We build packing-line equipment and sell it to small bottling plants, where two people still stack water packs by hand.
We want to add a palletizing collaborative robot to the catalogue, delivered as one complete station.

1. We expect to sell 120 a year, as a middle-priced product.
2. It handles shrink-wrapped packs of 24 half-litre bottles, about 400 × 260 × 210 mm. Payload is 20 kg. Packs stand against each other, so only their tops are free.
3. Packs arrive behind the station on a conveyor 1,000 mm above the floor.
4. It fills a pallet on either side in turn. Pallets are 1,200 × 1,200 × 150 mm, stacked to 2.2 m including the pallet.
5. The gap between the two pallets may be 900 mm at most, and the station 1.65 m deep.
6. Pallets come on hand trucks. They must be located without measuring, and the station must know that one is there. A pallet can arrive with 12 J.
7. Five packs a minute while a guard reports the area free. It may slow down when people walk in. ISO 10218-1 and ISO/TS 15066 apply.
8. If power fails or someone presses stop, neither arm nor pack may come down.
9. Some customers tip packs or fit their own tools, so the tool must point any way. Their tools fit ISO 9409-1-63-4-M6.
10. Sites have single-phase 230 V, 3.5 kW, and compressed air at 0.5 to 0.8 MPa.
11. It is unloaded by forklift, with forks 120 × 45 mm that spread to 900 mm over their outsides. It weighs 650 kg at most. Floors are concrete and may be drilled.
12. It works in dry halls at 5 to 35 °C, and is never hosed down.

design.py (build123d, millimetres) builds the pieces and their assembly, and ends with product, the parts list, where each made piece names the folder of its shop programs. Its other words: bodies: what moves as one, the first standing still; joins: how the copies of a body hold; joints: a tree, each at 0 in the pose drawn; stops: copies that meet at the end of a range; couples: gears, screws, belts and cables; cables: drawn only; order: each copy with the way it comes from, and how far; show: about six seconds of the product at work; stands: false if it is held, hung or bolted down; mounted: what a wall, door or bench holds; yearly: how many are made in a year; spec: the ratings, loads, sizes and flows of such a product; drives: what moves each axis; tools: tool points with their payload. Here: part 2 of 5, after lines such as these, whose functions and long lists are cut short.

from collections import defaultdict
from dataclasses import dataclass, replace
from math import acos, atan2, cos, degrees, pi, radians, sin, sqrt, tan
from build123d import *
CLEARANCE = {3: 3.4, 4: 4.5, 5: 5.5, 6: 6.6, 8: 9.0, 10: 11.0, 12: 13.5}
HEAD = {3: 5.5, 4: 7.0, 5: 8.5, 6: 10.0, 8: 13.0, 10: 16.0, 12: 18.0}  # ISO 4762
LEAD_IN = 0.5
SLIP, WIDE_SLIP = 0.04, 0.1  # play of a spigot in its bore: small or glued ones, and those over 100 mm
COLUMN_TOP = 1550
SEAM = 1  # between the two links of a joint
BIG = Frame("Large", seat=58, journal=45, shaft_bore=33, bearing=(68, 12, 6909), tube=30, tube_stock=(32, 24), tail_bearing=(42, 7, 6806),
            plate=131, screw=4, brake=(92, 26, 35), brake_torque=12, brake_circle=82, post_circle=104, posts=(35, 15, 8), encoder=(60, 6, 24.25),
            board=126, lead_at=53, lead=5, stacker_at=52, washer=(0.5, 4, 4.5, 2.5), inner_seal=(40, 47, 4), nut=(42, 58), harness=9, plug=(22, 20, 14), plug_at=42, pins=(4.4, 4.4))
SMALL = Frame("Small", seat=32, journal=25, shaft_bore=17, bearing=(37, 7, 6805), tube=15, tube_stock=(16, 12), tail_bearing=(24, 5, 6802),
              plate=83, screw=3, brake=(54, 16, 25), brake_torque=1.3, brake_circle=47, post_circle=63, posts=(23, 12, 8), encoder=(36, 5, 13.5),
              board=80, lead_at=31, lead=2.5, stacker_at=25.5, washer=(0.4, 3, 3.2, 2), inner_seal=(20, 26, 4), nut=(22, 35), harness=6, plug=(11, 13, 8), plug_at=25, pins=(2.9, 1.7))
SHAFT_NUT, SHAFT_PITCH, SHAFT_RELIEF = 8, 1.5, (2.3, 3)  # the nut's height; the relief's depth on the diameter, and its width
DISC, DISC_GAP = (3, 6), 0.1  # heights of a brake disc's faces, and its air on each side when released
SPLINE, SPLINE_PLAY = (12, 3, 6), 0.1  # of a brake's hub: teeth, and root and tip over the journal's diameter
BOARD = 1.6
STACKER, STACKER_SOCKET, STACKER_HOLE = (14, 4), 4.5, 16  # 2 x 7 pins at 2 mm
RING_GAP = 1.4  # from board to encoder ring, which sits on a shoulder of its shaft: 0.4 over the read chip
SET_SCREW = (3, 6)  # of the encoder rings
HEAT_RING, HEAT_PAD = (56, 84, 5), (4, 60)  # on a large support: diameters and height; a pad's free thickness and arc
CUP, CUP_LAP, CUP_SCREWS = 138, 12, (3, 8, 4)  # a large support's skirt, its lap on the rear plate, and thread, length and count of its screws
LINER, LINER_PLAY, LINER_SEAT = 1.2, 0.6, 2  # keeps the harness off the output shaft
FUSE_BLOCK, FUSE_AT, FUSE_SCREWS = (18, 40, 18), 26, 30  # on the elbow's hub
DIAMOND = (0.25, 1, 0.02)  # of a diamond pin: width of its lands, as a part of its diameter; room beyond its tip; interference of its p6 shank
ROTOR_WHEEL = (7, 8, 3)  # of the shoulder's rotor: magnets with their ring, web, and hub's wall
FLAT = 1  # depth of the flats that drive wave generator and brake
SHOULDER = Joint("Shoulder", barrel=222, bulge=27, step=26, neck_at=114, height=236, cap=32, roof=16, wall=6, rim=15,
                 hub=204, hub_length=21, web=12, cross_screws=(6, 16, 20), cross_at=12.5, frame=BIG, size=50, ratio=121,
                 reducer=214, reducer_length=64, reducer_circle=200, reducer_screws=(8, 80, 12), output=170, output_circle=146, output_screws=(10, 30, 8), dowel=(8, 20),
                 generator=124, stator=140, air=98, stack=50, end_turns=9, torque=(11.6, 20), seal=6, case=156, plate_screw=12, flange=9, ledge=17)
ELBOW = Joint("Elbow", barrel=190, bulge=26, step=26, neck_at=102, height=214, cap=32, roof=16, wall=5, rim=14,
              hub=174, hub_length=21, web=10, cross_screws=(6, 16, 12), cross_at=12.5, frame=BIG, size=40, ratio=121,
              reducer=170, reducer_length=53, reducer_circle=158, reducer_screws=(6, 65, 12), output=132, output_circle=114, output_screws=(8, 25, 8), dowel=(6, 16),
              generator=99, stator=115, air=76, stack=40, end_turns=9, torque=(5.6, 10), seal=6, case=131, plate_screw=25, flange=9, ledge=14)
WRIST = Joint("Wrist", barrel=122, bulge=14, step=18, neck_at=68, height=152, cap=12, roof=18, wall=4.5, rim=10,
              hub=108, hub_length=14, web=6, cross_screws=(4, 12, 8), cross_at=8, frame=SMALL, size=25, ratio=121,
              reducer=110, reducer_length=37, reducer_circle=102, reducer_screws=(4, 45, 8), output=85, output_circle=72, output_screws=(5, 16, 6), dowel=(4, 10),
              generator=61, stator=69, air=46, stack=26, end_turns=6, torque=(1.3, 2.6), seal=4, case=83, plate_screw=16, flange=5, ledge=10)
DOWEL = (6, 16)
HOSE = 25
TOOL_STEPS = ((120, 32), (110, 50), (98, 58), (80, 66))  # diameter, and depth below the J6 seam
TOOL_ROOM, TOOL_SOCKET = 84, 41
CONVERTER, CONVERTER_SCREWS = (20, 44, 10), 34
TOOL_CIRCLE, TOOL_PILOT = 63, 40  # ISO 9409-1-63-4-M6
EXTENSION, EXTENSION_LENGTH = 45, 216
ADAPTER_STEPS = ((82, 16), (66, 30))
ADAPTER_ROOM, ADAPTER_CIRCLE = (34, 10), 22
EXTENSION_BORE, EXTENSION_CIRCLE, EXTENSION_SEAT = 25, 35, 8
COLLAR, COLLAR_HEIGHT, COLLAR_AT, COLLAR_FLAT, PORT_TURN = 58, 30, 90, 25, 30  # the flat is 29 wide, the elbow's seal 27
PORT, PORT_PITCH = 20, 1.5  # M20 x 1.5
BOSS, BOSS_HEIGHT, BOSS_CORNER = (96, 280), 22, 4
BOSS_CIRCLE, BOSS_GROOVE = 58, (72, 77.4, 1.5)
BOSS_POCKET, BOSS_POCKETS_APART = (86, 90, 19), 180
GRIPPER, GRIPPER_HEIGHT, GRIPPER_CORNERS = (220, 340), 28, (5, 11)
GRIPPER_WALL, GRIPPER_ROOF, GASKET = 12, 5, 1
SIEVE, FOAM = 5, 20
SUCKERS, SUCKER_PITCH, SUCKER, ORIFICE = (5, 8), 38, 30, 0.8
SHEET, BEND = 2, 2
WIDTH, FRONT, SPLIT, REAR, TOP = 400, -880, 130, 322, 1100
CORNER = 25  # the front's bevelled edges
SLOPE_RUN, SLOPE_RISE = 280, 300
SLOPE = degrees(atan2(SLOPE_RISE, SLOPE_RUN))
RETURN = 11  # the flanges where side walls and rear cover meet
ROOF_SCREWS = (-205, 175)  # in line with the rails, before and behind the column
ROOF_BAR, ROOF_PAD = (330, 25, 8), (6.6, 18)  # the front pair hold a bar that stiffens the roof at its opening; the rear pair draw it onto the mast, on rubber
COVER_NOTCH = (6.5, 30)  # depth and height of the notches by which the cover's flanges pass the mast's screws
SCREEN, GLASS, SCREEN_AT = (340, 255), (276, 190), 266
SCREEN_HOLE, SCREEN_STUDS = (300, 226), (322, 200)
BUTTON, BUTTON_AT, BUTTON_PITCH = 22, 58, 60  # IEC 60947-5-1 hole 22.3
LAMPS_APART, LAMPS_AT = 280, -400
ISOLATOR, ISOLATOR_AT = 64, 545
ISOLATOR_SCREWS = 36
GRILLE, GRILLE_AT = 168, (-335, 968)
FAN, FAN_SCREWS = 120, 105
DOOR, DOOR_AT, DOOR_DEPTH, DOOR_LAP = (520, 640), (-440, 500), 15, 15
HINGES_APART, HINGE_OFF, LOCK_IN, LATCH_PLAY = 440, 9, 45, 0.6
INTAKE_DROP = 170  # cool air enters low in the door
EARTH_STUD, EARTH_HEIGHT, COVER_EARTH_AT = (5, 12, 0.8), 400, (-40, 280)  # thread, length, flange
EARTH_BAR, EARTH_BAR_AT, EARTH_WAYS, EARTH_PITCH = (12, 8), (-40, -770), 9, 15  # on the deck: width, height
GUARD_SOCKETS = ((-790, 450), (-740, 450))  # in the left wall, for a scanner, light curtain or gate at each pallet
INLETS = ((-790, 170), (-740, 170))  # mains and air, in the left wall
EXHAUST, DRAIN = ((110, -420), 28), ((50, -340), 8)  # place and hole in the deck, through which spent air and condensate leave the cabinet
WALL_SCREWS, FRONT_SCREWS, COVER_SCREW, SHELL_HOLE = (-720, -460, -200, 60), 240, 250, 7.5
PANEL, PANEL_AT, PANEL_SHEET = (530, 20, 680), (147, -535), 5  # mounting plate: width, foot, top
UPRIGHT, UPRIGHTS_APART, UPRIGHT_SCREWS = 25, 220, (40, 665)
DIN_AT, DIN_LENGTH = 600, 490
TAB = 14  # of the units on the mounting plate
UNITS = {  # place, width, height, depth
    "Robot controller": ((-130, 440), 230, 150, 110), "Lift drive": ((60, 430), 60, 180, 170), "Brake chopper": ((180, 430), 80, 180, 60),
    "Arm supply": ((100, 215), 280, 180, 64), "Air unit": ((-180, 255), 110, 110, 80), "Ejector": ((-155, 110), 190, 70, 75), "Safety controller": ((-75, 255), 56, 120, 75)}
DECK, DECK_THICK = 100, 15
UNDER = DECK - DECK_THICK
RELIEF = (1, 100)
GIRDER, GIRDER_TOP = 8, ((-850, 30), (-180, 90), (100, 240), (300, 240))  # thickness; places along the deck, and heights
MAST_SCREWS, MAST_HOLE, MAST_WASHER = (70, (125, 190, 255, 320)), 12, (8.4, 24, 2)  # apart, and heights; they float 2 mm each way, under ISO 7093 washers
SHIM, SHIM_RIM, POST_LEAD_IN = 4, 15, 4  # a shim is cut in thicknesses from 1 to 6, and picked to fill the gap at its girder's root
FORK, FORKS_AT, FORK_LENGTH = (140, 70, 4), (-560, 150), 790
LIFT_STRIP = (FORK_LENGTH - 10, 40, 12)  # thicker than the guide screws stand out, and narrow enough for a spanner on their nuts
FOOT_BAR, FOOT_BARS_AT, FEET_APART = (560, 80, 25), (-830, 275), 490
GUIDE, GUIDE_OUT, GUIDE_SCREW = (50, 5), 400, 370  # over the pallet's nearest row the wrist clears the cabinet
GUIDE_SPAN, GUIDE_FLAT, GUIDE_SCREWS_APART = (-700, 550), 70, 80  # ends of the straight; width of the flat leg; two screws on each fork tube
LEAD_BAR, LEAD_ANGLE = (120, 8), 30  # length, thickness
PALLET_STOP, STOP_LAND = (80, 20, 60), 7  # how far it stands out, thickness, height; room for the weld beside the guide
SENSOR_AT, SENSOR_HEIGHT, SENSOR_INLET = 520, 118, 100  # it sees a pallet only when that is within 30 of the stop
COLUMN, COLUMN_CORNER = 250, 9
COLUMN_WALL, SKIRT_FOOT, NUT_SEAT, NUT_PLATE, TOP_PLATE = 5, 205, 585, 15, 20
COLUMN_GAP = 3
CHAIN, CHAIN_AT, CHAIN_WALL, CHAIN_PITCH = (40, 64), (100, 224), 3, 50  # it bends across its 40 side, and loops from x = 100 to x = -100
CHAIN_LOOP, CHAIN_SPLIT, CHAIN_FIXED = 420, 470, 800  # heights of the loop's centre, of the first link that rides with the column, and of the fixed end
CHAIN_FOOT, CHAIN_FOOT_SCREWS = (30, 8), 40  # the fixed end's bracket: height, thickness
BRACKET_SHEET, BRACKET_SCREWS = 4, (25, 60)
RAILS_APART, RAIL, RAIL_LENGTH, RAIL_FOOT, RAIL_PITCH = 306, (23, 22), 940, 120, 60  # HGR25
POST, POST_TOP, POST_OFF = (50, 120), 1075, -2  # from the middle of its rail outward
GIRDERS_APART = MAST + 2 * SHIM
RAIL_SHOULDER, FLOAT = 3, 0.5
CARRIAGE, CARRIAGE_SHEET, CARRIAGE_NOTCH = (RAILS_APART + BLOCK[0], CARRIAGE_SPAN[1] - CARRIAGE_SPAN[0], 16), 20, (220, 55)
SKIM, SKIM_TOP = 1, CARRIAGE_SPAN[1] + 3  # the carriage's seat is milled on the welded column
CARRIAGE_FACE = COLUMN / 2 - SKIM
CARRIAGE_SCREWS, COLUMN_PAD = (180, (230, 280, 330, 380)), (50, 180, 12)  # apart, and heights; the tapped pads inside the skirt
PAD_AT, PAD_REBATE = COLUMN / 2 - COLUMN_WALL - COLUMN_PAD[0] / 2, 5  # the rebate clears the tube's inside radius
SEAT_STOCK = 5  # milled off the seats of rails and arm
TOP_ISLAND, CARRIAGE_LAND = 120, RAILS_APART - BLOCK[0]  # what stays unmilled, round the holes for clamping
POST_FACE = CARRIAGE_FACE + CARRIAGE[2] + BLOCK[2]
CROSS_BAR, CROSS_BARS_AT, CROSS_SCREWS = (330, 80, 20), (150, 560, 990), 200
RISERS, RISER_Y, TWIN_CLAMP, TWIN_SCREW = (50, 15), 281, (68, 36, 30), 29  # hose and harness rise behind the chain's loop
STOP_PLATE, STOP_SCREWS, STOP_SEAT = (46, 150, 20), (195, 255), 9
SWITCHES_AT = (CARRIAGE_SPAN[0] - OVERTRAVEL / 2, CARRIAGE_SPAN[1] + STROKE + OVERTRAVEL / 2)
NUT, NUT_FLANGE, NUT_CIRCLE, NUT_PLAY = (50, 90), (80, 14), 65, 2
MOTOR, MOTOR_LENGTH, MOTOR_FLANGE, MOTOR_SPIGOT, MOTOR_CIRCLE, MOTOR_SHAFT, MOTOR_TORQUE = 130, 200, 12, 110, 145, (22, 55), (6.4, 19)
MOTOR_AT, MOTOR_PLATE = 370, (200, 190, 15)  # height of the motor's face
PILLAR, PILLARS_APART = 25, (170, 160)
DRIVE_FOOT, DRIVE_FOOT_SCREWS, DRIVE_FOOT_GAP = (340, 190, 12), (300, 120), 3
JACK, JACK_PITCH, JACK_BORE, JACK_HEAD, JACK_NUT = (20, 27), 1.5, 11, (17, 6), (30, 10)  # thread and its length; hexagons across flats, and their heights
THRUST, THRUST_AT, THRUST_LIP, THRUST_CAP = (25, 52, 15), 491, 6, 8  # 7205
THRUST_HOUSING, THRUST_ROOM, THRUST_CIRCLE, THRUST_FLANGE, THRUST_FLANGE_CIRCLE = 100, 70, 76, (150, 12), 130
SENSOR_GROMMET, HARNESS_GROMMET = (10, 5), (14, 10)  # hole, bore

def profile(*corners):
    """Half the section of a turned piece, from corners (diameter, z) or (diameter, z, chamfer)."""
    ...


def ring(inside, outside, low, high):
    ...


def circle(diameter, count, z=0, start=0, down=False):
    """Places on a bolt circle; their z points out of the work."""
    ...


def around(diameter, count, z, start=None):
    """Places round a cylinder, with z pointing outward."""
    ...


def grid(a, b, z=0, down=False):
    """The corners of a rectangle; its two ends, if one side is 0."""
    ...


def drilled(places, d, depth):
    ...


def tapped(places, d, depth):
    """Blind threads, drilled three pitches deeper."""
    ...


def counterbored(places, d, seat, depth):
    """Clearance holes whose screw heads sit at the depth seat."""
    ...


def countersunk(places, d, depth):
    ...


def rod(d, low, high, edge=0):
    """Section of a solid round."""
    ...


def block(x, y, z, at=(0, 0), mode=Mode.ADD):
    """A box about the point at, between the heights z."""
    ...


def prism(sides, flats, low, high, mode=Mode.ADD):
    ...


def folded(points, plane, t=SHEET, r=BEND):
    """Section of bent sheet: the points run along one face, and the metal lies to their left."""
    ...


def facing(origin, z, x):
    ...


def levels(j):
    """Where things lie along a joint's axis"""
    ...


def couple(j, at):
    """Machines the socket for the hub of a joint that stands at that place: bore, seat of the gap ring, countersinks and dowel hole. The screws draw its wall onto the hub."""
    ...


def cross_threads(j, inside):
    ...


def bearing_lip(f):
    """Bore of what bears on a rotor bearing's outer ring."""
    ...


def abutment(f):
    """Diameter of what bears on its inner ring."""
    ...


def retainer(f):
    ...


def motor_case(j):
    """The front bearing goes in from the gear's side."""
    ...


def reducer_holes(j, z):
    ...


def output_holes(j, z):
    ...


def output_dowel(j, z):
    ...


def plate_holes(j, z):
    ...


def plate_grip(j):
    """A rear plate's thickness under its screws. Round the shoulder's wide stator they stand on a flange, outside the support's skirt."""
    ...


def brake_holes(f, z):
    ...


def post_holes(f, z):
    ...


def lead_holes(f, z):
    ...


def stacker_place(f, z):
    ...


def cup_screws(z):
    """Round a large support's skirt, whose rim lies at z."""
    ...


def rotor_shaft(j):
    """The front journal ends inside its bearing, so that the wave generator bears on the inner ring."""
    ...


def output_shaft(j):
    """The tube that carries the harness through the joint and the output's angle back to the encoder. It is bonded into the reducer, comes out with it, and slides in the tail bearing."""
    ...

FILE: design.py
def liner(j):
    f, z = j.frame, levels(j)
    outside, face = f.tube_stock[1] - LINER_PLAY, z["output"]
    with BuildPart() as part:
        revolve(ring(outside - 2 * LINER, outside, face - j.web - 1, z["support"] + f.screw + 1), Axis.Z)
        revolve(ring(outside - LINER, f.tube + 3, face - LINER_SEAT + LINER_PLAY / 2, face - LINER_PLAY / 2), Axis.Z)
    return part.part


FUSE_PLACE = Pos(FUSE_AT, 0, levels(ELBOW)["output"] - ELBOW.web) * Rot(X=180)


def hub(j):
    """Bolted to the reducer's output; its rim goes into the next link."""
    low, face, d = -SEAM - j.hub_length, levels(j)["output"], j.cross_screws[0]
    dish, boss, bore = j.hub - 2 * round(1.7 * d), j.reducer - 2 * j.seal, j.frame.tube_stock[1]
    seat = j.frame.tube + 4
    with BuildPart() as part:
        revolve(profile((bore, face - j.web, 1), (dish, face - j.web), (dish, low, LEAD_IN), (j.hub - WIDE_SLIP, low, LEAD_IN), (j.hub - WIDE_SLIP, -SEAM, LEAD_IN), (boss, -SEAM), (boss, face, LEAD_IN),
                        (j.output + 8, face), (j.output + 8, face + 2.5, LEAD_IN), (j.output, face + 2.5, LEAD_IN), (j.output, face), (seat, face), (seat, face - LINER_SEAT), (bore, face - LINER_SEAT, LEAD_IN)), Axis.Z)
        drilled(output_holes(j, face - j.web), CLEARANCE[j.output_screws[0]], j.web)
        drilled(output_dowel(j, face - j.web), j.dowel[0], j.web)
        cross_threads(j, dish)
        if j is ELBOW:
            drilled([FUSE_PLACE * p for p in grid(0, FUSE_SCREWS)], 4, j.web)
    return part.part


def rear_plate(j):
    """Closes the motor case, seats the rear bearing and its wave washer, and carries brake and boards. A large one centres the support's skirt."""
    f = j.frame
    (outer, width, _), top, across = f.bearing, f.bearing[1] + f.screw, max(CUP, j.case)
    floor, ledge = width - 2 + f.washer[3], top - CUP_LAP
    rim = [(across, 0), (across, ledge), (f.plate - SLIP, ledge), (f.plate - SLIP, top, LEAD_IN)] if f is BIG else [(f.plate, 0), (f.plate, top, LEAD_IN)]
    with BuildPart() as part:
        revolve(profile((outer, -2, LEAD_IN), (j.stator - SLIP, -2, LEAD_IN), (j.stator - SLIP, 0), *rim, (bearing_lip(f), top, LEAD_IN), (bearing_lip(f), floor), (outer, floor)), Axis.Z)
        drilled(plate_holes(j, plate_grip(j)), CLEARANCE[f.screw], plate_grip(j))
        drilled(brake_holes(f, top) + post_holes(f, top), f.screw, top + 2)
        drilled(lead_holes(f, top), f.lead + 0.7, top + 2)
        if f is BIG:
            tapped([p * Pos(Z=(f.plate - SLIP - CUP) / 2) for p in cup_screws(ledge)], CUP_SCREWS[0], CUP_SCREWS[1] - 1)
    return part.part


def support_roof(f):
    return f.tail_bearing[1] + 2 if f is BIG else f.screw


def support(f):
    """Steadies the end of the output shaft in a bearing, so that its encoder runs true. A large one is a cup that sits in heat paste on the rear plate, and cools the drive board."""
    (outer, width, _), top, roof = f.tail_bearing, f.screw, support_roof(f)
    low, across, seat, rim = top - 2 - width, f.post_circle + 3 * f.screw, outer + SLIP, -sum(f.posts[:2]) - BOARD - CUP_LAP
    (inner, edge, rise), cup = HEAT_RING, f is BIG
    body = [(f.plate, low), (f.plate, rim, LEAD_IN), (CUP, rim), (CUP, top, LEAD_IN), (edge, top), (edge, top + rise), (inner, top + rise), (inner, top)] if cup else [
        (outer + 8, low, LEAD_IN), (outer + 8, 0), (across, 0, LEAD_IN), (across, top, LEAD_IN)]
    with BuildPart() as part:
        revolve(profile((seat, low, LEAD_IN), *body, (outer - 3, top, LEAD_IN), (outer - 3, top - 2), (seat, top - 2)), Axis.Z)
        drilled(post_holes(f, top), f.screw if cup else CLEARANCE[f.screw], roof)
        drilled(lead_holes(f, top), f.lead + 2, roof)
        drilled([stacker_place(f, top)], STACKER_HOLE, roof)
        if cup:
            countersunk(cup_screws(rim), CUP_SCREWS[0], CUP - f.plate)
    return part.part


def board_holes(f, encoder):
    """Places and sizes: the centre, the posts, and in the encoder board the ways of the motor's leads."""
    centre = (Pos(Z=BOARD), f.shaft_bore + 2 if encoder else f.tube + 8)
    return [centre, *[(p, f.screw + 0.3) for p in post_holes(f, BOARD)], *[(p, f.lead + 1) for p in lead_holes(f, BOARD) if encoder]]


def power_pins(f):
    """In the frame of a plug."""
    return [Pos(-0.15 * f.plug[0], side * f.plug[1] / 4) for side in (1, -1)]


def board(f, encoder):
    with BuildPart() as part:
        revolve(rod(f.board, 0, BOARD), Axis.Z)
        for at, d in board_holes(f, encoder):
            drilled([at], d, BOARD)
        if not encoder:
            drilled([at * p for at in circle(2 * f.plug_at, 2, BOARD) for p in power_pins(f)], f.pins[0], BOARD)
            drilled(lead_holes(f, BOARD), f.pins[1], BOARD)
    return part.part


def make_shoulder_motor_case():
    return motor_case(SHOULDER)


def make_shoulder_rear_plate():
    return rear_plate(SHOULDER)


def make_shoulder_rotor_shaft():
    return rotor_shaft(SHOULDER)


def make_shoulder_output_shaft():
    return output_shaft(SHOULDER)


def make_shoulder_liner():
    return liner(SHOULDER)


def make_shoulder_hub():
    return hub(SHOULDER)


def make_elbow_motor_case():
    return motor_case(ELBOW)


def make_elbow_rotor_shaft():
    return rotor_shaft(ELBOW)


def make_elbow_output_shaft():
    return output_shaft(ELBOW)


def make_elbow_liner():
    return liner(ELBOW)


def make_elbow_hub():
    return hub(ELBOW)


def make_wrist_motor_case():
    return motor_case(WRIST)


def make_wrist_rotor_shaft():
    return rotor_shaft(WRIST)


def make_wrist_output_shaft():
    return output_shaft(WRIST)


def make_wrist_liner():
    return liner(WRIST)


def make_wrist_hub():
    return hub(WRIST)


def make_large_retainer():
    return retainer(BIG)


def make_large_rear_plate():
    return rear_plate(ELBOW)


def make_large_support():
    return support(BIG)


def make_large_encoder_board():
    return board(BIG, encoder=True)


def make_large_drive_board():
    return board(BIG, encoder=False)


def make_small_retainer():
    return retainer(SMALL)


def make_small_rear_plate():
    return rear_plate(WRIST)


def make_small_support():
    return support(SMALL)


def make_small_encoder_board():
    return board(SMALL, encoder=True)


def make_small_drive_board():
    return board(SMALL, encoder=False)


# ================================================================ inside a joint: bought pieces, all
def turned(*corners):
    with BuildPart() as part:
        revolve(profile(*corners), Axis.Z)
    return part.part


def annulus(inside, outside, low, high):
    return turned((inside, low), (outside, low), (outside, high), (inside, high))


def flatted(f, section, low, high):
    """A hub that sits on one of the rotor shaft's flats."""
    with BuildPart() as part:
        revolve(section, Axis.Z)
        block(FLAT + 0.5, 2 * sqrt((f.journal - 2) * FLAT), (low, high), (f.journal / 2 - 1 - FLAT / 2 + 0.25, 0))
    return part.part


def reducer_ring(j):
    """The fixed side: outer race of the crossed-roller bearing, with the flexspline's flange."""
    z = levels(j)
    with BuildPart() as part:
        revolve(profile((j.output + 0.2, z["ring"]), (j.reducer - WIDE_SLIP, z["ring"], LEAD_IN), (j.reducer - WIDE_SLIP, z["case"], LEAD_IN), (j.generator + 12 - SLIP, z["case"]), (j.generator + 12 - SLIP, z["case"] + 3, LEAD_IN),
                        (j.generator + 1, z["case"] + 3), (j.generator + 1, z["case"] - 3), (j.output + 0.2, z["case"] - 3)), Axis.Z)
        drilled(reducer_holes(j, z["ring"]), CLEARANCE[j.reducer_screws[0]], j.reducer_length)
    return part.part


def output_depth(j):
    return j.output_screws[1] - j.web + 2


def reducer_output(j):
    """The circular spline in the bearing's inner race, with the seat of the seal that keeps its grease off brake and boards."""
    z, (nose, seat, _) = levels(j), j.frame.inner_seal
    with BuildPart() as part:
        revolve(profile((j.frame.tube, z["output"]), (j.output - SLIP, z["output"], LEAD_IN), (j.output - SLIP, z["case"] - 3.1), (j.generator + 0.4, z["case"] - 3.1),
                        (j.generator + 0.4, z["thread"] - 1), (seat, z["thread"] - 1, 0.3), (seat, z["inner seal"]), (nose + 2, z["inner seal"]), (nose + 2, z["nose"] - 1), (j.frame.tube, z["nose"] - 1, 0.3)), Axis.Z)
        drilled(output_holes(j, z["output"]), j.output_screws[0], output_depth(j))
        drilled(output_dowel(j, z["output"]), j.dowel[0], j.dowel[1] / 2)
    return part.part


def diamond_pin(d, length):
    """Its shank is pressed into a hub or flange. Its head touches the other hole on two lands only, across the radius, so it clocks the joint and leaves the centring to the pilot."""
    land, spare, tight = DIAMOND
    head, half = length / 2 - spare, land * d / 2
    with BuildPart() as part:
        revolve(profile((0, head - length), (d + tight, head - length, d / 10), (d + tight, 0), (d - SLIP, 0), (d - SLIP, head, LEAD_IN), (0, head)), Axis.Z)
        with BuildSketch():
            Circle(d)
            Polygon(*[(s * x, s * y) for s in (1, -1) for x, y in ((half, -d / 2), (0.4 * d, 0), (half, d / 2))], align=None, mode=Mode.SUBTRACT)
        extrude(amount=head, mode=Mode.SUBTRACT)
    return part.part


def wave_generator(j):
    """Its hub reaches through the retainer to the front bearing's inner ring."""
    z, bore, boss = levels(j), j.frame.journal - 2, abutment(j.frame)
    section = profile((bore, z["generator"]), (j.generator, z["generator"]), (j.generator, z["case"]), (boss, z["case"]), (boss, z["front bearing"]), (bore, z["front bearing"], 0.3))
    return flatted(j.frame, section, z["generator"], z["front bearing"] - 1)


def shaft_nut(f):
    """Slotted for a pin socket."""
    thread, outside = f.nut
    with BuildPart() as part:
        revolve(profile((thread, 0), (outside, 0, LEAD_IN), (outside, SHAFT_NUT, LEAD_IN), (thread, SHAFT_NUT)), Axis.Z)
        with Locations(*circle(outside, 4, SHAFT_NUT / 2, 45)):
            Box(5, 5, SHAFT_NUT, mode=Mode.SUBTRACT)
    return part.part


def stator(j):
    low = levels(j)["iron"]
    high, turns = low + j.stack, j.end_turns
    return turned((j.air + 1, low), (j.air + 4, low), (j.air + 4, low - turns, 2), (j.stator - 5, low - turns, 2), (j.stator - 5, low), (j.stator - SLIP, low), (j.stator - SLIP, high),
                  (j.stator - 5, high), (j.stator - 5, high + turns, 2), (j.air + 4, high + turns, 2), (j.air + 4, high), (j.air + 1, high))


def rotor(j):
    """Magnets on a steel ring. At the shoulder a web carries that ring on its hub."""
    low, seat, outer, (rim, web, sleeve_wall) = levels(j)["iron"], j.frame.seat, j.air - 1, ROTOR_WHEEL
    with BuildPart() as part:
        revolve(ring(seat, outer, low, low + j.stack), Axis.Z)
        if j is SHOULDER:
            for start, end in ((0, (j.stack - web) / 2), ((j.stack + web) / 2, j.stack)):
                revolve(ring(seat + 2 * sleeve_wall, outer - 2 * rim, low + start, low + end), Axis.Z, mode=Mode.SUBTRACT)
    return part.part


def race(bore, outer, width, outside):
    play = 0.04 * outside
    middle, crest = (bore + part * (outer - bore) + play for part in (0.32, 0.72))
    track = [(middle, 0), (middle, width * 0.25), (crest, width * 0.4), (crest, width * 0.6), (middle, width * 0.75), (middle, width)]
    return turned(*track, *[(outer if outside else bore, z, 0.3) for z in (width, 0)])


def wave_washer(f):
    """Drawn at its fitted height."""
    return annulus(f.bearing[0] - f.bearing[1] + 1, f.bearing[0] - 0.5, 0, f.washer[3])


def disc_size(f):
    return f.brake_circle - 2.5 * f.screw


def brake(f):
    """Coil, springs and pressure plate round the friction disc."""
    (d, length, _), bore, room, low, high = f.brake, f.journal + 8, disc_size(f) + 1, DISC[0] - DISC_GAP, DISC[1] + DISC_GAP
    with BuildPart() as part:
        revolve(profile((bore, 0), (d, 0), (d, length, 1), (bore, length), (bore, high), (room, high), (room, low), (bore, low)), Axis.Z)
        drilled(brake_holes(f, length), CLEARANCE[f.screw], length)
    return part.part


def spline(f, play=0):
    teeth, root, tip = SPLINE[0], *(f.journal + over + play for over in SPLINE[1:])
    with BuildSketch() as sketch:
        Circle(root / 2)
        with PolarLocations(root / 2, teeth, 180 / teeth):
            Rectangle(tip - root, round(f.journal / 8) + play)
    return sketch.sketch


def brake_hub(f):
    """On the shaft's flat, shut in between a shoulder and the encoder ring. Its splines run on 3 mm to each side of the disc."""
    bore, length, teeth = f.journal - 2, f.posts[0] - RING_GAP - f.encoder[1] - 0.1, spline(f)
    body = flatted(f, ring(bore, f.journal + SPLINE[1], 0, length), 0.6, length)
    with BuildPart() as part:
        extrude(teeth, sum(DISC))
        drilled([Pos(Z=length)], bore, length)
        add(body)
    return part.part


def brake_disc(f):
    """Floats on the hub's splines, so that the springs press it onto the fixed plate and both faces grip."""
    teeth = spline(f, SPLINE_PLAY)
    with BuildPart() as part:
        revolve(rod(disc_size(f), *DISC), Axis.Z)
        extrude(teeth, DISC[1], mode=Mode.SUBTRACT)
    return part.part


def ring_screw(f, diameter):
    """On the line of an encoder ring's set screw."""
    return around(diameter, 1, f.encoder[1] / 2, 0)


def encoder_ring(f, bore):
    with BuildPart() as part:
        revolve(ring(bore, f.encoder[0], 0, f.encoder[1]), Axis.Z)
        drilled(ring_screw(f, f.encoder[0]), SET_SCREW[0], f.encoder[0] / 2)
    return part.part


def hub_seal(j):
    return j.reducer - 2 * j.seal, j.reducer, j.seal


def lip_seal(shaft, seat, width):
    """Drawn free: tight in its seat, and with its lip pressing on the shaft."""
    inner, outer = shaft - 0.6, seat + 0.3
    return turned((inner, 0.5), (inner + 2, 0.5), (inner + 2, 0), (outer, 0), (outer, width), (outer - 3, width), (outer - 3, 1.5), (inner + 3, 1.5), (inner + 2, width - 1), (inner, width - 1))


def heat_pad():
    """Lies under a half bridge, and is squeezed by a quarter."""
    with BuildPart() as part:
        revolve(Rot(Z=-HEAT_PAD[1] / 2) * ring(*HEAT_RING[:2], 0, HEAT_PAD[0]), Axis.Z, HEAT_PAD[1])
    return part.part


def stacker_height(f):
    return f.posts[1] + f.screw + f.posts[2]


def stacker(f):
    """Tall pin header on the encoder board. It finds its socket as the drive board is lowered onto the posts."""
    top = stacker_height(f) - STACKER_SOCKET
    with BuildPart() as part:
        block(*STACKER, (0, top))
        block(STACKER[0] - 1.5, STACKER[1] - 1.5, (top, top + STACKER_SOCKET - 1))
    return part.part


def stacker_socket():
    with BuildPart() as part:
        block(*STACKER, (-STACKER_SOCKET, 0))
        block(STACKER[0] - 1.4, STACKER[1] - 1.4, (-STACKER_SOCKET, -0.5), mode=Mode.SUBTRACT)
    return part.part


def potted(size, screws_apart, d):
    """A small unit with two screws through it."""
    with BuildPart() as part:
        block(*size[:2], (0, size[2]))
        drilled(grid(0, screws_apart, size[2]), CLEARANCE[d], size[2])
    return part.part


def stud_length(d):
    return 2 * d


def standoff(d, length):
    with BuildPart() as part:
        prism(6, HEAD[d], 0, length)
        revolve(rod(d, -stud_length(d), 0), Axis.Z)
        drilled([Pos(Z=length)], d, min(length - 1, 8))
    return part.part


def plug(f):
    """Socket with a harness's end in it: two unlike bullet contacts and a keyed signal plug, which pass a liner one after the other."""
    length, width, height = f.plug
    with BuildPart() as part:
        block(length, width, (0, height))
        chamfer(part.edges().filter_by(Axis.X).group_by(Axis.Z)[-1][0], height / 3)
    return part.part


# ================================================================ tool: flange, extension and vacuum gripper
TOOL_FACE = -SEAM - TOOL_STEPS[-1][1]
TOOL_PLUG = around(TOOL_STEPS[1][0], 1, -SEAM - TOOL_SOCKET, 0)[0]
CONVERTER_PLACE = Pos(Z=2 - SEAM - TOOL_STEPS[1][1])
TOOL_DOWEL = Pos(X=TOOL_CIRCLE / 2)
PORT_AT = around(2 * COLLAR_FLAT, 1, -COLLAR_AT, PORT_TURN)[0]


def tool_holes(z, down=True):
    return circle(TOOL_CIRCLE, 4, z, 45, down)


def make_tool_flange():
    """Its face is ISO 9409-1-63-4-M6."""
    (a, za), (b, zb), (c, zc), (rim, _) = [(d, -SEAM - depth) for d, depth in TOOL_STEPS]
    with BuildPart() as part:
        revolve(profile((0, TOOL_FACE + 6), (TOOL_PILOT, TOOL_FACE + 6), (TOOL_PILOT, TOOL_FACE, LEAD_IN), (rim, TOOL_FACE, 1.5), (rim, zc), (c, zc, 1.5), (c, zb), (b, zb, 1.5), (b, za), (a, za, 1.5), (a, -SEAM),
                        (TOOL_ROOM, -SEAM), (TOOL_ROOM, zb + 2), (0, zb + 2)), Axis.Z)
        couple(WRIST, Location())
        tapped(tool_holes(TOOL_FACE), 6, 11)
        drilled([TOOL_DOWEL * Pos(Z=TOOL_FACE) * Rot(X=180)], DOWEL[0], DOWEL[1] / 2 + DIAMOND[1])
        drilled([TOOL_PLUG], 8, (b - TOOL_ROOM) / 2 + 0.5)
        tapped([CONVERTER_PLACE * p for p in grid(0, CONVERTER_SCREWS)], 3, 7.5)
    return part.part


def extension_holes(z):
    return circle(EXTENSION_CIRCLE, 4, z, 45, down=True)


EXTENSION_TOP = EXTENSION_SEAT - ADAPTER_STEPS[-1][1]


def adapter_holes(z):
    return circle(ADAPTER_CIRCLE, 4, z)


def make_adapter():
    """From the ISO 9409-1-63-4-M6 flange to the extension."""
    (a, za), (b, zb), (room, floor) = *ADAPTER_STEPS, ADAPTER_ROOM
    with BuildPart() as part:
        revolve(profile((0, -floor), (room, -floor), (room, 4), (TOOL_PILOT - SLIP, 4, LEAD_IN), (TOOL_PILOT - SLIP, 0), (a, 0, 1.5), (a, -za, 1.5), (b, -za), (b, -zb, 1.5),
                        (EXTENSION, -zb, LEAD_IN), (EXTENSION, EXTENSION_TOP), (0, EXTENSION_TOP)), Axis.Z)
        counterbored(tool_holes(-zb), 6, zb - 11, zb)
        drilled([TOOL_DOWEL], DOWEL[0], DOWEL[1] / 2 + 1)
        drilled(adapter_holes(-floor), CLEARANCE[6], zb)
    return part.part


def make_extension():
    """The vacuum passes through its lower part, from the port down"""
    end, floor = -EXTENSION_LENGTH - EXTENSION_SEAT, -COLLAR_AT + PORT
    with BuildPart() as part:
        revolve(profile((0, EXTENSION_TOP), (EXTENSION - SLIP, EXTENSION_TOP, LEAD_IN), (EXTENSION - SLIP, end, LEAD_IN), (EXTENSION_BORE, end), (EXTENSION_BORE, floor), (0, floor + EXTENSION_BORE * 0.3)), Axis.Z)
        tapped(adapter_holes(EXTENSION_TOP), 6, 15)
        tapped(extension_holes(end), 5, 13)
        drilled([PORT_AT], PORT, COLLAR_FLAT - 4)
    return part.part


def make_collar():
    """Gives the hose elbow a flat seat on the extension."""
    low, high = -COLLAR_AT - COLLAR_HEIGHT / 2, -COLLAR_AT + COLLAR_HEIGHT / 2
    with BuildPart() as part:
        revolve(profile((EXTENSION, low, LEAD_IN), (COLLAR, low, LEAD_IN), (COLLAR, high, LEAD_IN), (EXTENSION, high, LEAD_IN)), Axis.Z)
        with Locations(Rot(Z=PORT_TURN)):
            block(10, COLLAR, (low, high), (COLLAR_FLAT + 5, 0), Mode.SUBTRACT)
        drilled([PORT_AT], PORT + 0.5, 6)
    return part.part


def hose_elbow():
    """Swivel elbow from M20 x 1.5 to a hose tail; it stands on its seat, and the tail points to -x."""
    with BuildPart() as part:
        revolve(profile((0, -11), (PORT, -11), (PORT, 0), (27, 0), (27, 34, 5), (0, 34)), Axis.Z)
        with Locations(Pos(-12, 0, 20) * Rot(Y=90)):
            Cylinder(HOSE / 2, 24)
        drilled([Pos(Z=26)], 15, 40)
        drilled([Pos(-24, 0, 20) * Rot(Y=-90)], 15, 24)
    return part.part


def make_boss():
    """The gripper's spine. Its O-ring runs outside all holes."""
    inner, outer, depth = BOSS_GROOVE
    with BuildPart() as part:
        block(*BOSS, (0, BOSS_HEIGHT))
        fillet(part.edges().filter_by(Axis.Z), BOSS_CORNER)
        revolve(profile((0, 0), (EXTENSION_BORE - 3, 0), (EXTENSION_BORE - 3, BOSS_HEIGHT - EXTENSION_SEAT), (EXTENSION, BOSS_HEIGHT - EXTENSION_SEAT), (EXTENSION, BOSS_HEIGHT - LEAD_IN),
                        (EXTENSION + 2 * LEAD_IN, BOSS_HEIGHT), (0, BOSS_HEIGHT)), Axis.Z, mode=Mode.SUBTRACT)
        revolve(ring(inner, outer, 0, depth), Axis.Z, mode=Mode.SUBTRACT)  # O-ring groove
        counterbored(extension_holes(0), 5, 5.5, BOSS_HEIGHT - EXTENSION_SEAT)
        tapped(circle(BOSS_CIRCLE, 4, down=True), 6, 13)
        with BuildSketch():
            with Locations(*grid(0, BOSS_POCKETS_APART)):
                RectangleRounded(*BOSS_POCKET[:2], GRIPPER_CORNERS[1])
        extrude(amount=BOSS_POCKET[2], mode=Mode.SUBTRACT)
    return part.part


def sieve_screws(z):
    x, y = (size / 2 - GRIPPER_WALL / 2 for size in GRIPPER)
    spots = [(s * x, k * y * 0.6) for s in (-1, 1) for k in (-1.5, -0.5, 0.5, 1.5)] + [(k * x * 0.45, s * y) for s in (-1, 1) for k in (-1, 1)]
    return [Pos(*p, z) for p in spots]


def suckers(z):
    return [Pos(Z=z) * p for p in GridLocations(SUCKER_PITCH, SUCKER_PITCH, *SUCKERS).local_locations]


def slab(inset, low, high, mode=Mode.ADD):
    with BuildSketch(Plane.XY.offset(low)) as sketch:
        RectangleRounded(GRIPPER[0] - 2 * inset, GRIPPER[1] - 2 * inset, GRIPPER_CORNERS[inset > 0])
    extrude(sketch.sketch, high - low, mode=mode)


def make_gripper_box():
    with BuildPart() as part:
        slab(0, -GRIPPER_HEIGHT, 0)
        slab(GRIPPER_WALL, -GRIPPER_HEIGHT, -GRIPPER_ROOF, Mode.SUBTRACT)  # vacuum chamber
        drilled([Location()], EXTENSION_BORE - 3, GRIPPER_ROOF)
        drilled(circle(BOSS_CIRCLE, 4), CLEARANCE[6], GRIPPER_ROOF)
        counterbored(sieve_screws(0), 4, 4, GRIPPER_HEIGHT)  # from above, so that a worn pad comes off with its plate
    return part.part


def make_gripper_gasket():
    with BuildPart() as part:  # its screws squeeze it by about 15%
        slab(0, -GASKET, 0)
        slab(GRIPPER_WALL, -GASKET, 0, Mode.SUBTRACT)
        drilled(sieve_screws(0), CLEARANCE[4], GASKET)
    return part.part


def make_sieve_plate():
    with BuildPart() as part:
        slab(0, -SIEVE, 0)
        drilled(suckers(0), ORIFICE, SIEVE)  # throttles an open cell
        drilled(sieve_screws(0), 4, SIEVE)
    return part.part


def make_foam_pad():
    with BuildPart() as part:
        slab(0, -FOAM, 0)
        drilled(suckers(0), SUCKER, FOAM)
    return part.part

# ================================================================ cabinet: bent sheet
HALF = WIDTH / 2
CONSOLE = Pos(0, FRONT, TOP - SLOPE_RISE) * Rot(X=SLOPE)
SCREEN_PLACE = CONSOLE * Pos(Y=SCREEN_AT)
BUTTON_PLACES = [CONSOLE * Pos(k * BUTTON_PITCH, BUTTON_AT) for k in range(-2, 3)]
LAMP_PLACES = [Pos(Y=LAMPS_AT) * p for p in grid(LAMPS_APART, 0, TOP)]
ISOLATOR_PLACE = facing((0, FRONT, ISOLATOR_AT), (0, -1, 0), (1, 0, 0))
PANEL_PLACE = facing((*PANEL_AT, DECK), (-1, 0, 0), (0, -1, 0))
SKIRT = UNDER + DECK_THICK / 2  # height of the screws that hold the walls


def on_wall(side, y, z, out=0):
    """A place on the right (1) or left (-1) wall, with its y upward."""
    return facing((side * (HALF + out), y, z), (side, 0, 0), (0, side, 0))


def wall_screws(side):
    return [on_wall(side, y, SKIRT) for y in WALL_SCREWS]


def front_screws():
    return [facing((x, FRONT, SKIRT), (0, -1, 0), (1, 0, 0)) for x in (-FRONT_SCREWS / 2, FRONT_SCREWS / 2)]


def cover_screws():
    return [facing((x, REAR, z), (0, 1, 0), (1, 0, 0)) for z in CROSS_BARS_AT for x in (-CROSS_SCREWS / 2, CROSS_SCREWS / 2)]


def roof_screws(*rows):
    return [Pos(Y=y) * p for y in rows for p in grid(RAILS_APART, 0, TOP)]


def under_slope(y):
    """Height of the console's underside."""
    return TOP - SLOPE_RISE + (y - FRONT) * tan(radians(SLOPE)) - SHEET / cos(radians(SLOPE))


def window(place, size, corner):
    with BuildSketch(place) as sketch:
        RectangleRounded(*size, corner)
    extrude(sketch.sketch, -SHEET, mode=Mode.SUBTRACT)


def make_console():
    """Roof and sloping desk in one sheet."""
    with BuildPart() as part:
        extrude(folded([(REAR, TOP), (FRONT + SLOPE_RUN, TOP), (FRONT, TOP - SLOPE_RISE)], Plane.YZ), HALF, both=True)
        with BuildSketch(CONSOLE):
            for s in (-1, 1):
                Polygon(*[(s * (HALF - CORNER), 0), (s * HALF, 0), (s * HALF, CORNER / cos(radians(SLOPE)))][::s], align=None)
        extrude(amount=-SHEET, mode=Mode.SUBTRACT)
        window(SCREEN_PLACE, SCREEN_HOLE, 3)
        drilled([SCREEN_PLACE * p for p in grid(*SCREEN_STUDS)], CLEARANCE[4], SHEET)
        drilled(BUTTON_PLACES + LAMP_PLACES, BUTTON + 0.3, SHEET)
        window(Pos(Z=TOP), (COLUMN + 2 * COLUMN_GAP,) * 2, COLUMN_CORNER + COLUMN_GAP)
        window(Pos(*CHAIN_AT, TOP), [size + 4 * COLUMN_GAP for size in CHAIN], 3)
        drilled(roof_screws(*ROOF_SCREWS), SHELL_HOLE, SHEET)
    return part.part


def make_roof_bar():
    length, width, t = ROOF_BAR
    with BuildPart() as part:
        block(length, width, (-t, 0))
        drilled(grid(RAILS_APART, 0), 6, t)
    return part.part


def make_front_panel():
    top, bevel = TOP - SLOPE_RISE - SHEET * cos(radians(SLOPE)), CORNER * sqrt(2) - (BEND + SHEET) * tan(pi / 8)
    with BuildPart() as part:
        extrude(folded([(-HALF, FRONT + CORNER), (CORNER - HALF, FRONT), (HALF - CORNER, FRONT), (HALF, FRONT + CORNER)], Plane.XY.offset(UNDER)), top - UNDER, dir=(0, 0, 1))
        for s in (-1, 1):
            with BuildSketch(Plane((s * HALF, FRONT + CORNER, top), x_dir=(1, s, 0), z_dir=(s, -1, 0))):
                Polygon(*[(-s * bevel, 0), (0, 0), (0, under_slope(FRONT + CORNER) - top)][::s], align=None)
            extrude(amount=-SHEET)
        drilled([ISOLATOR_PLACE], 12, SHEET)
        drilled([ISOLATOR_PLACE * p for p in grid(ISOLATOR_SCREWS, ISOLATOR_SCREWS)], CLEARANCE[4], SHEET)
        drilled(front_screws(), SHELL_HOLE, SHEET)
    return part.part


def vent(place):
    drilled([place], FAN - 4, SHEET)
    drilled([place * p for p in grid(FAN_SCREWS, FAN_SCREWS)], CLEARANCE[4], SHEET)


def side_wall(side):
    start, knee = FRONT + CORNER + SHEET / sqrt(2), FRONT + SLOPE_RUN + SHEET * tan(radians(SLOPE / 2))
    with BuildPart() as part:
        extrude(folded([(side * HALF, start), (side * HALF, SPLIT), (side * (HALF - RETURN), SPLIT)][::side], Plane.XY.offset(UNDER)), TOP, dir=(0, 0, 1))
        with BuildSketch(Plane.YZ) as outline:
            Polygon((start, UNDER), (SPLIT - 2 * SHEET - BEND, UNDER), (SPLIT - 2 * SHEET - BEND, DECK + 1), (SPLIT, DECK + 1), (SPLIT, TOP - SHEET), (knee, TOP - SHEET), (start, under_slope(start)), align=None)
            fillet(outline.vertices().sort_by_distance((knee, TOP))[0], BEND)
        extrude(amount=HALF, both=True, mode=Mode.INTERSECT)
        drilled(wall_screws(side), SHELL_HOLE, SHEET)
        drilled([on_wall(side, SENSOR_INLET, SENSOR_HEIGHT)], SENSOR_GROMMET[0], SHEET)
        if side > 0:
            vent(on_wall(side, *GRILLE_AT))
        else:
            window(on_wall(side, *DOOR_AT), [size - 2 * DOOR_LAP for size in DOOR], 10)
            drilled([on_wall(side, *at) for at in INLETS + GUARD_SOCKETS], BUTTON + 0.3, SHEET)
    return part.part


def make_right_wall():
    return side_wall(1)


def make_left_wall():
    return side_wall(-1)


def make_rear_cover():
    edge = SPLIT + 2
    with BuildPart() as part:
        extrude(folded([(HALF - RETURN, edge), (HALF, edge), (HALF, REAR), (-HALF, REAR), (-HALF, edge), (RETURN - HALF, edge)], Plane.XY.offset(UNDER)), TOP - SHEET - 0.5 - UNDER, dir=(0, 0, 1))
        block(WIDTH, 2 * (2 * SHEET + BEND), (UNDER, DECK + 1), (0, edge), Mode.SUBTRACT)
        with Locations(*[(0, edge, z) for z in MAST_SCREWS[1]]):
            Box(WIDTH - 2 * (RETURN - COVER_NOTCH[0]), 2 * SHEET, COVER_NOTCH[1], mode=Mode.SUBTRACT)
        drilled(cover_screws() + [on_wall(s, COVER_SCREW, SKIRT) for s in (-1, 1)], SHELL_HOLE, SHEET)
    return part.part


GUARD_PLACES = [on_wall(-1, *at) for at in GUARD_SOCKETS]
DOOR_PLACE = on_wall(-1, *DOOR_AT)
LOCK_PLACE = Pos(DOOR[0] / 2 - LOCK_IN, 0, DOOR_DEPTH)
INTAKE = Pos(0, -INTAKE_DROP, DOOR_DEPTH)
# earth points inside wall and door, either side of the hinge, inside the rear cover, and on the deck's bar
WALL_EARTH, DOOR_EARTH = (DOOR_PLACE * Pos(-DOOR[0] / 2 + x, EARTH_HEIGHT - DOOR_AT[1], z - SHEET) * Rot(X=180, Z=-90) for x, z in ((-30, 0), (50, DOOR_DEPTH)))
COVER_EARTH = facing((COVER_EARTH_AT[0], REAR - SHEET, COVER_EARTH_AT[1]), (0, -1, 0), (0, 0, 1))
DECK_EARTH = Pos(*EARTH_BAR_AT, DECK)
BAR_WAYS = [Pos((k - (EARTH_WAYS - 1) / 2) * EARTH_PITCH, 0, EARTH_BAR[1]) * Rot(Z=-90 if k else 90) for k in range(EARTH_WAYS)]
BAR_SCREWS = grid((EARTH_WAYS + 1) * EARTH_PITCH, 0)


def make_door():
    """A shallow tray"""
    with BuildPart() as part:
        for (a, b), plane in ((DOOR, Plane.XZ), (DOOR[::-1], Plane.YZ)):
            extrude(folded([(a / 2, 0), (a / 2, DOOR_DEPTH), (-a / 2, DOOR_DEPTH), (-a / 2, 0)], plane), b / 2 - BEND - SHEET - 1, both=True)
        drilled([LOCK_PLACE], BUTTON + 0.3, SHEET)
        vent(INTAKE)
    return part.part


def unit_screws(name):
    (x, y), width, height, _ = UNITS[name]
    return [Pos(x, y) * p for p in grid(width - 20, height + TAB)]


DIN_SCREWS = [Pos(Y=DIN_AT) * p for p in grid(DIN_LENGTH - 20, 0)]
EARTH_SCREW = Pos(235, 70)
PANEL_SCREWS = [Pos(Y=y) * p for y in UPRIGHT_SCREWS for p in grid(UPRIGHTS_APART, 0)]


def make_mounting_plate():
    """Carries the electrics and the air unit"""
    t, (width, foot, top) = PANEL_SHEET, PANEL
    with BuildPart() as part:
        plate(width, top - foot, -t, 0, 6, (0, (top + foot) / 2))
        drilled(PANEL_SCREWS, CLEARANCE[8], t)
        drilled([p for name in UNITS for p in unit_screws(name)] + DIN_SCREWS + [EARTH_SCREW], 5, t)
    return part.part


def make_upright():
    """Two of them stand on the deck behind the mounting plate"""
    with BuildPart() as part:
        block(UPRIGHT, PANEL[2], (-UPRIGHT, 0), (0, PANEL[2] / 2))
        drilled([Pos(Y=y) for y in UPRIGHT_SCREWS], 8, UPRIGHT)
    return part.part


# ================================================================ base and lift frame, all
BUFFERS = [Pos(Y=CARRIAGE_FACE + CARRIAGE[2] / 2) * p for p in grid(RAILS_APART, 0)]


def plate(width, length, low, high, corner=3, at=(0, 0)):
    with BuildSketch(Plane.XY.offset(low)) as sketch:
        with Locations(at):
            RectangleRounded(width, length, corner)
    extrude(sketch.sketch, high - low)


def make_base_plate():
    half, front, rear = HALF - SHEET, FRONT + SHEET, REAR - SHEET
    with BuildPart() as part:
        with BuildSketch(Plane.XY.offset(UNDER)):
            side = [(half - CORNER, front), (half - RELIEF[0], front + CORNER), (half, front + CORNER + RELIEF[1]), (half, rear - 4), (half - 4, rear)]
            Polygon(*side, *[(-x, y) for x, y in reversed(side)], align=None)
        extrude(amount=DECK_THICK)
        drilled(grid(*DRIVE_FOOT_SCREWS, DECK), 8, DECK_THICK)
        drilled([Pos(Z=DECK) * p for p in BUFFERS], 6, DECK_THICK)
        drilled([DECK_EARTH * p for p in BAR_SCREWS], 5, DECK_THICK)
        for at, hole in (EXHAUST, DRAIN):
            drilled([Pos(*at, DECK)], hole + 0.5, DECK_THICK)
        edge = wall_screws(1) + wall_screws(-1) + front_screws() + [on_wall(s, COVER_SCREW, SKIRT) for s in (-1, 1)]
        tapped([p * Pos(Z=-SHEET) for p in edge], 6, 12)
    return part.part


def mast_screws(side, x):
    """On a face at x, which looks to that side; y is measured from the rails' seats."""
    apart, heights = MAST_SCREWS
    return [facing((x, (POST[1] + s * apart) / 2, z), (side, 0, 0), (0, 1, 0)) for z in heights for s in (-1, 1)]


def girder_screws(side):
    return [Pos(Y=POST_FACE) * p for p in mast_screws(side, side * (GIRDERS_APART / 2 + GIRDER))]


def girder(side):
    """Both are welded to the deck against a spacer."""
    (front, _), *_, (rear, _) = GIRDER_TOP
    with BuildPart() as part:
        with BuildSketch(Plane.YZ.offset(side * GIRDERS_APART / 2)):
            Polygon((front, DECK), (rear, DECK), *[(y, DECK + height) for y, height in reversed(GIRDER_TOP)], align=None)
        extrude(amount=side * GIRDER)
        drilled(girder_screws(side), MAST_HOLE, GIRDER)
        drilled([on_wall(side, SENSOR_INLET, SENSOR_HEIGHT)], HARNESS_GROMMET[0], HALF - GIRDERS_APART / 2)
    return part.part


def make_right_girder():
    return girder(1)


def make_left_girder():
    return girder(-1)


def make_mast_shim():
    apart, heights = MAST_SCREWS
    with BuildPart() as part:
        plate(apart + 2 * SHIM_RIM, heights[-1] - heights[0] + 2 * SHIM_RIM, 0, SHIM, 5, (0, (heights[0] + heights[-1]) / 2))
        drilled([Pos(Y=z) * p for z in heights for p in grid(apart, 0, SHIM)], MAST_HOLE, SHIM)
    return part.part


def make_fork_tube():
    width, height, wall = FORK
    with BuildPart() as part:
        with BuildSketch(Plane.YZ):
            RectangleRounded(width, height, 2 * wall)
            RectangleRounded(width - 2 * wall, height - 2 * wall, wall, mode=Mode.SUBTRACT)
        extrude(amount=FORK_LENGTH / 2, both=True)
        drilled(grid(2 * GUIDE_SCREW, GUIDE_SCREWS_APART, height / 2), CLEARANCE[8], wall)
    return part.part


def make_lift_strip():
    """Lies under a fork tube's roof, so that forks don't lift on the guide screws"""
    length, width, t = LIFT_STRIP
    with BuildPart() as part:
        block(length, width, (-t, 0))
    return part.part


def make_foot_bar():
    with BuildPart() as part:
        block(*FOOT_BAR[:2], (-FOOT_BAR[2], 0))
        drilled(grid(FEET_APART, 0), 16, FOOT_BAR[2])
    return part.part


GUIDE_SCREWS_AT = [y + s * GUIDE_SCREWS_APART / 2 for y in FORKS_AT for s in (-1, 1)]
GUIDE_HOLES = [Pos(GUIDE_SCREW - GUIDE_OUT, y, GUIDE[1]) for y in GUIDE_SCREWS_AT]
GUIDE_SENSOR = facing((0, SENSOR_AT, SENSOR_HEIGHT - UNDER), (1, 0, 0), (0, 1, 0))


def pallet_guide(side):
    (leg, t), (front, rear), slope = GUIDE, GUIDE_SPAN, tan(radians(LEAD_ANGLE))
    nose, root = LEAD_BAR[0] * cos(radians(LEAD_ANGLE)), 3 * t
    with BuildPart() as part:
        extrude(folded([(-GUIDE_FLAT, 0), (0, 0), (0, leg)], Plane.XZ.offset(-front), t, t), rear - front, dir=(0, 1, 0))
        with BuildSketch():
            Polygon((-GUIDE_FLAT, front), (-GUIDE_FLAT, front - nose), (-nose * slope, front - nose), (-root, front - root / slope), (-root, front), align=None)
        extrude(amount=t)
        drilled(GUIDE_HOLES, CLEARANCE[8], t)
        drilled([GUIDE_SENSOR], 12, t)
        if side < 0:
            mirror(about=Plane.YZ, mode=Mode.REPLACE)
    return part.part


def make_pallet_guide():
    return pallet_guide(1)


def make_left_pallet_guide():
    return pallet_guide(-1)


def make_lead_in_bar():
    """Its face lies along -x from the origin, where its mitre meets the guide's upright leg."""
    length, t = LEAD_BAR
    with BuildPart() as part:
        with BuildSketch():
            Polygon((0, 0), (-t * tan(radians(LEAD_ANGLE)), t), (-length, t), (-length, 0), align=None)
        extrude(amount=(GUIDE[0] - GUIDE[1]) / 2, both=True)
    return part.part


def make_pallet_stop():
    """A bar welded across the whole end of the guide."""
    (reach, t, height), root = PALLET_STOP, GUIDE_FLAT + STOP_LAND
    with BuildPart() as part:
        block(reach + root, t, (-height / 2, height / 2), ((reach - root) / 2, t / 2))
    return part.part


def rail_holes(y):
    """In the frame of a post: its origin lies under the middle of the rail's seat."""
    return [facing((0, y, RAIL_FOOT + 20 + k * RAIL_PITCH), (0, -1, 0), (1, 0, 0)) for k in range(RAIL_LENGTH // RAIL_PITCH + 1)]


POST_INSIDE = POST[0] / 2 - POST_OFF  # the left post's inner face
SWITCH_HOLES = [facing((POST_INSIDE, y, z), (1, 0, 0), (0, 1, 0)) for z in SWITCHES_AT for y in (8, 24)]
CHAIN_HOLES = [facing((POST_INSIDE, CHAIN_AT[1] - POST_FACE + s * CHAIN_FOOT_SCREWS / 2, CHAIN_FIXED + CHAIN_FOOT[0] / 2), (1, 0, 0), (0, 1, 0)) for s in (-1, 1)]
STOP_HOLES = [Pos(0, y - POST_FACE, POST_TOP) for y in STOP_SCREWS]


def shoulder_span(side):
    """From the rail's middle to the two sides of the shoulder beside it."""
    return side * (RAIL[0] / 2 + FLOAT * (side > 0)), side * (POST[0] / 2 + POST_OFF)


def post(side):
    inner, outer = shoulder_span(side)
    with BuildPart() as part:
        block(*POST, (DECK, POST_TOP), (side * POST_OFF, POST[1] / 2))
        block(abs(outer - inner), RAIL_SHOULDER, (DECK, POST_TOP), ((inner + outer) / 2, -RAIL_SHOULDER / 2))
        chamfer(part.edges().filter_by(Axis.Y).group_by(Axis.Z)[0].sort_by(Axis.X)[-(side > 0)], POST_LEAD_IN)
        tapped(rail_holes(0), 6, 14)
        tapped(STOP_HOLES, 8, 17)
        tapped(mast_screws(side, outer), 8, 19)
        if side < 0:
            tapped(SWITCH_HOLES, 3, 9)
            tapped(CHAIN_HOLES, 5, 14)
    return part.part


def make_left_post():
    return post(-1)


def make_right_post():
    return post(1)


def make_cross_bar():
    with BuildPart() as part:
        block(*CROSS_BAR[:2], (-CROSS_BAR[2], 0))
        drilled([*grid(CROSS_SCREWS, 0), Pos(X=TWIN_SCREW)], 6, CROSS_BAR[2])
    return part.part


STOP_BUFFER = Pos(0, BUFFERS[0].position.Y - POST_FACE, POST_TOP)


def make_stop_plate():
    width, length, t = STOP_PLATE
    with BuildPart() as part:
        plate(width, length, POST_TOP, POST_TOP + t, 6, (0, STOP_BUFFER.position.Y - 15 + length / 2))
        counterbored([p * Pos(Z=t) for p in STOP_HOLES], 8, STOP_SEAT, t)
        drilled([STOP_BUFFER * Pos(Z=t), Pos(0, ROOF_SCREWS[1] - POST_FACE, POST_TOP + t)], 6, t)
    return part.part


# ================================================================ lift drive, all
DRIVE_FOOT_AT, JACK_HEIGHT = DECK + DRIVE_FOOT_GAP, JACK[1] + JACK_HEAD[1]
DRIVE_FOOT_TOP, MOTOR_PLATE_TOP, THRUST_TOP = DRIVE_FOOT_AT + DRIVE_FOOT[2], MOTOR_AT + MOTOR_PLATE[2], THRUST_AT + 2 * THRUST[2]
THRUST_RIM = THRUST_TOP - 2  # the cap's recess centres on the upper bearing


def motor_screws(z):
    return circle(MOTOR_CIRCLE, 4, z, 45, down=True)


def thrust_screws(z):
    return circle(THRUST_CIRCLE, 4, z, 45)


def thrust_flange_screws(z):
    return circle(THRUST_FLANGE_CIRCLE, 4, z)


def make_drive_foot():
    width, length, t = DRIVE_FOOT
    with BuildPart() as part:
        plate(width, length, DRIVE_FOOT_AT, DRIVE_FOOT_TOP, 8)
        drilled(grid(*DRIVE_FOOT_SCREWS, DRIVE_FOOT_TOP), JACK[0], t)
        countersunk(grid(*PILLARS_APART, DRIVE_FOOT_AT, down=True), 8, t)
    return part.part


PILLAR_THREAD = 16


def make_pillar():
    length = MOTOR_AT - DRIVE_FOOT_TOP
    with BuildPart() as part:
        revolve(rod(PILLAR, 0, length, LEAD_IN), Axis.Z)
        tapped([Rot(X=180), Pos(Z=length)], 8, PILLAR_THREAD)
    return part.part


def make_motor_plate():
    """One bore centres the motor from below and the thrust housing from above."""
    width, length, t = MOTOR_PLATE
    with BuildPart() as part:
        plate(width, length, MOTOR_AT, MOTOR_PLATE_TOP, 8)
        revolve(profile((0, MOTOR_AT), (MOTOR_SPIGOT, MOTOR_AT), (MOTOR_SPIGOT, MOTOR_PLATE_TOP - LEAD_IN), (MOTOR_SPIGOT + 2 * LEAD_IN, MOTOR_PLATE_TOP), (0, MOTOR_PLATE_TOP)), Axis.Z, mode=Mode.SUBTRACT)
        drilled(motor_screws(MOTOR_AT) + thrust_flange_screws(MOTOR_PLATE_TOP), 8, t)
        drilled(grid(*PILLARS_APART, MOTOR_PLATE_TOP), CLEARANCE[8], t)
    return part.part


def make_thrust_housing():
    """Covers the coupling, and carries the screw's two bearings on its lip."""
    outer, (flange, t), foot, roof = THRUST[1], THRUST_FLANGE, MOTOR_PLATE_TOP, THRUST_AT - THRUST_LIP
    with BuildPart() as part:
        revolve(profile((THRUST_ROOM, foot - 4, LEAD_IN), (MOTOR_SPIGOT - WIDE_SLIP, foot - 4, LEAD_IN), (MOTOR_SPIGOT - WIDE_SLIP, foot), (flange, foot, LEAD_IN), (flange, foot + t, LEAD_IN), (THRUST_HOUSING, foot + t),
                        (THRUST_HOUSING, THRUST_RIM, LEAD_IN), (outer, THRUST_RIM, LEAD_IN), (outer, THRUST_AT), (outer - 8, THRUST_AT), (outer - 8, roof), (THRUST_ROOM, roof)), Axis.Z)
        drilled(thrust_flange_screws(foot + t), CLEARANCE[8], t)
        tapped(thrust_screws(THRUST_RIM), 6, 12)
    return part.part


def make_thrust_cap():
    outer, top = THRUST[1], THRUST_TOP + THRUST_CAP
    with BuildPart() as part:
        revolve(profile((outer - 8, THRUST_TOP), (outer, THRUST_TOP), (outer, THRUST_RIM, LEAD_IN), (THRUST_HOUSING, THRUST_RIM, LEAD_IN), (THRUST_HOUSING, top, LEAD_IN), (outer - 8, top, LEAD_IN)), Axis.Z)
        drilled(thrust_screws(top), CLEARANCE[6], top - THRUST_RIM)
    return part.part


# ================================================================ column
def square_tube(low, high):
    with BuildSketch(Plane.XY.offset(low)) as sketch:
        RectangleRounded(COLUMN, COLUMN, COLUMN_CORNER)
        RectangleRounded(COLUMN - 2 * COLUMN_WALL, COLUMN - 2 * COLUMN_WALL, COLUMN_CORNER - COLUMN_WALL, mode=Mode.SUBTRACT)
    extrude(sketch.sketch, high - low)


def make_column_tube():
    with BuildPart() as part:
        square_tube(NUT_SEAT + NUT_PLATE, COLUMN_TOP - TOP_PLATE)
    return part.part


def carriage_screws(y):
    apart, heights = CARRIAGE_SCREWS
    return [facing((s * apart / 2, y, z), (0, 1, 0), (1, 0, 0)) for s in (-1, 1) for z in heights]


SKIRT_CLAMPS = [facing((s * CARRIAGE_SCREWS[0] / 2, t * COLUMN / 2, SKIM_TOP + 20), (0, t, 0), (1, 0, 0)) for t in (1, -1) for s in (-1, 1)]  # two bolts hold it to the mill's table


def make_column_skirt():
    """The column's lower end, which stands over the lift drive"""
    with BuildPart() as part:
        square_tube(SKIRT_FOOT, NUT_SEAT)
        block(COLUMN, 2 * SKIM, (SKIRT_FOOT, SKIM_TOP), (0, COLUMN / 2), Mode.SUBTRACT)
        drilled(carriage_screws(COLUMN / 2), CLEARANCE[8], COLUMN_WALL)
        drilled(SKIRT_CLAMPS, CLEARANCE[6], COLUMN_WALL)
    return part.part


PAD_HEIGHT = sum(CARRIAGE_SCREWS[1]) / len(CARRIAGE_SCREWS[1])


def make_column_pad():
    """Its x points to the side wall"""
    (width, length, t), (apart, heights) = COLUMN_PAD, CARRIAGE_SCREWS
    with BuildPart() as part:
        block(width, length, (-t, 0))
        block(PAD_REBATE, length, (-PAD_REBATE, 0), ((width - PAD_REBATE) / 2, 0), Mode.SUBTRACT)
        drilled([Pos(apart / 2 - PAD_AT, z - PAD_HEIGHT) for z in heights], 8, t)
    return part.part


BRACKET_HOLES = [facing((x, COLUMN / 2, -TOP_PLATE / 2), (0, 1, 0), (1, 0, 0)) for x in BRACKET_SCREWS]
NUT_SCREWS = circle(NUT_CIRCLE, 4, 0, 0, down=True)
TOP_CLAMPS = circle(0.75 * TOP_ISLAND, 4, SEAT_STOCK, 45)
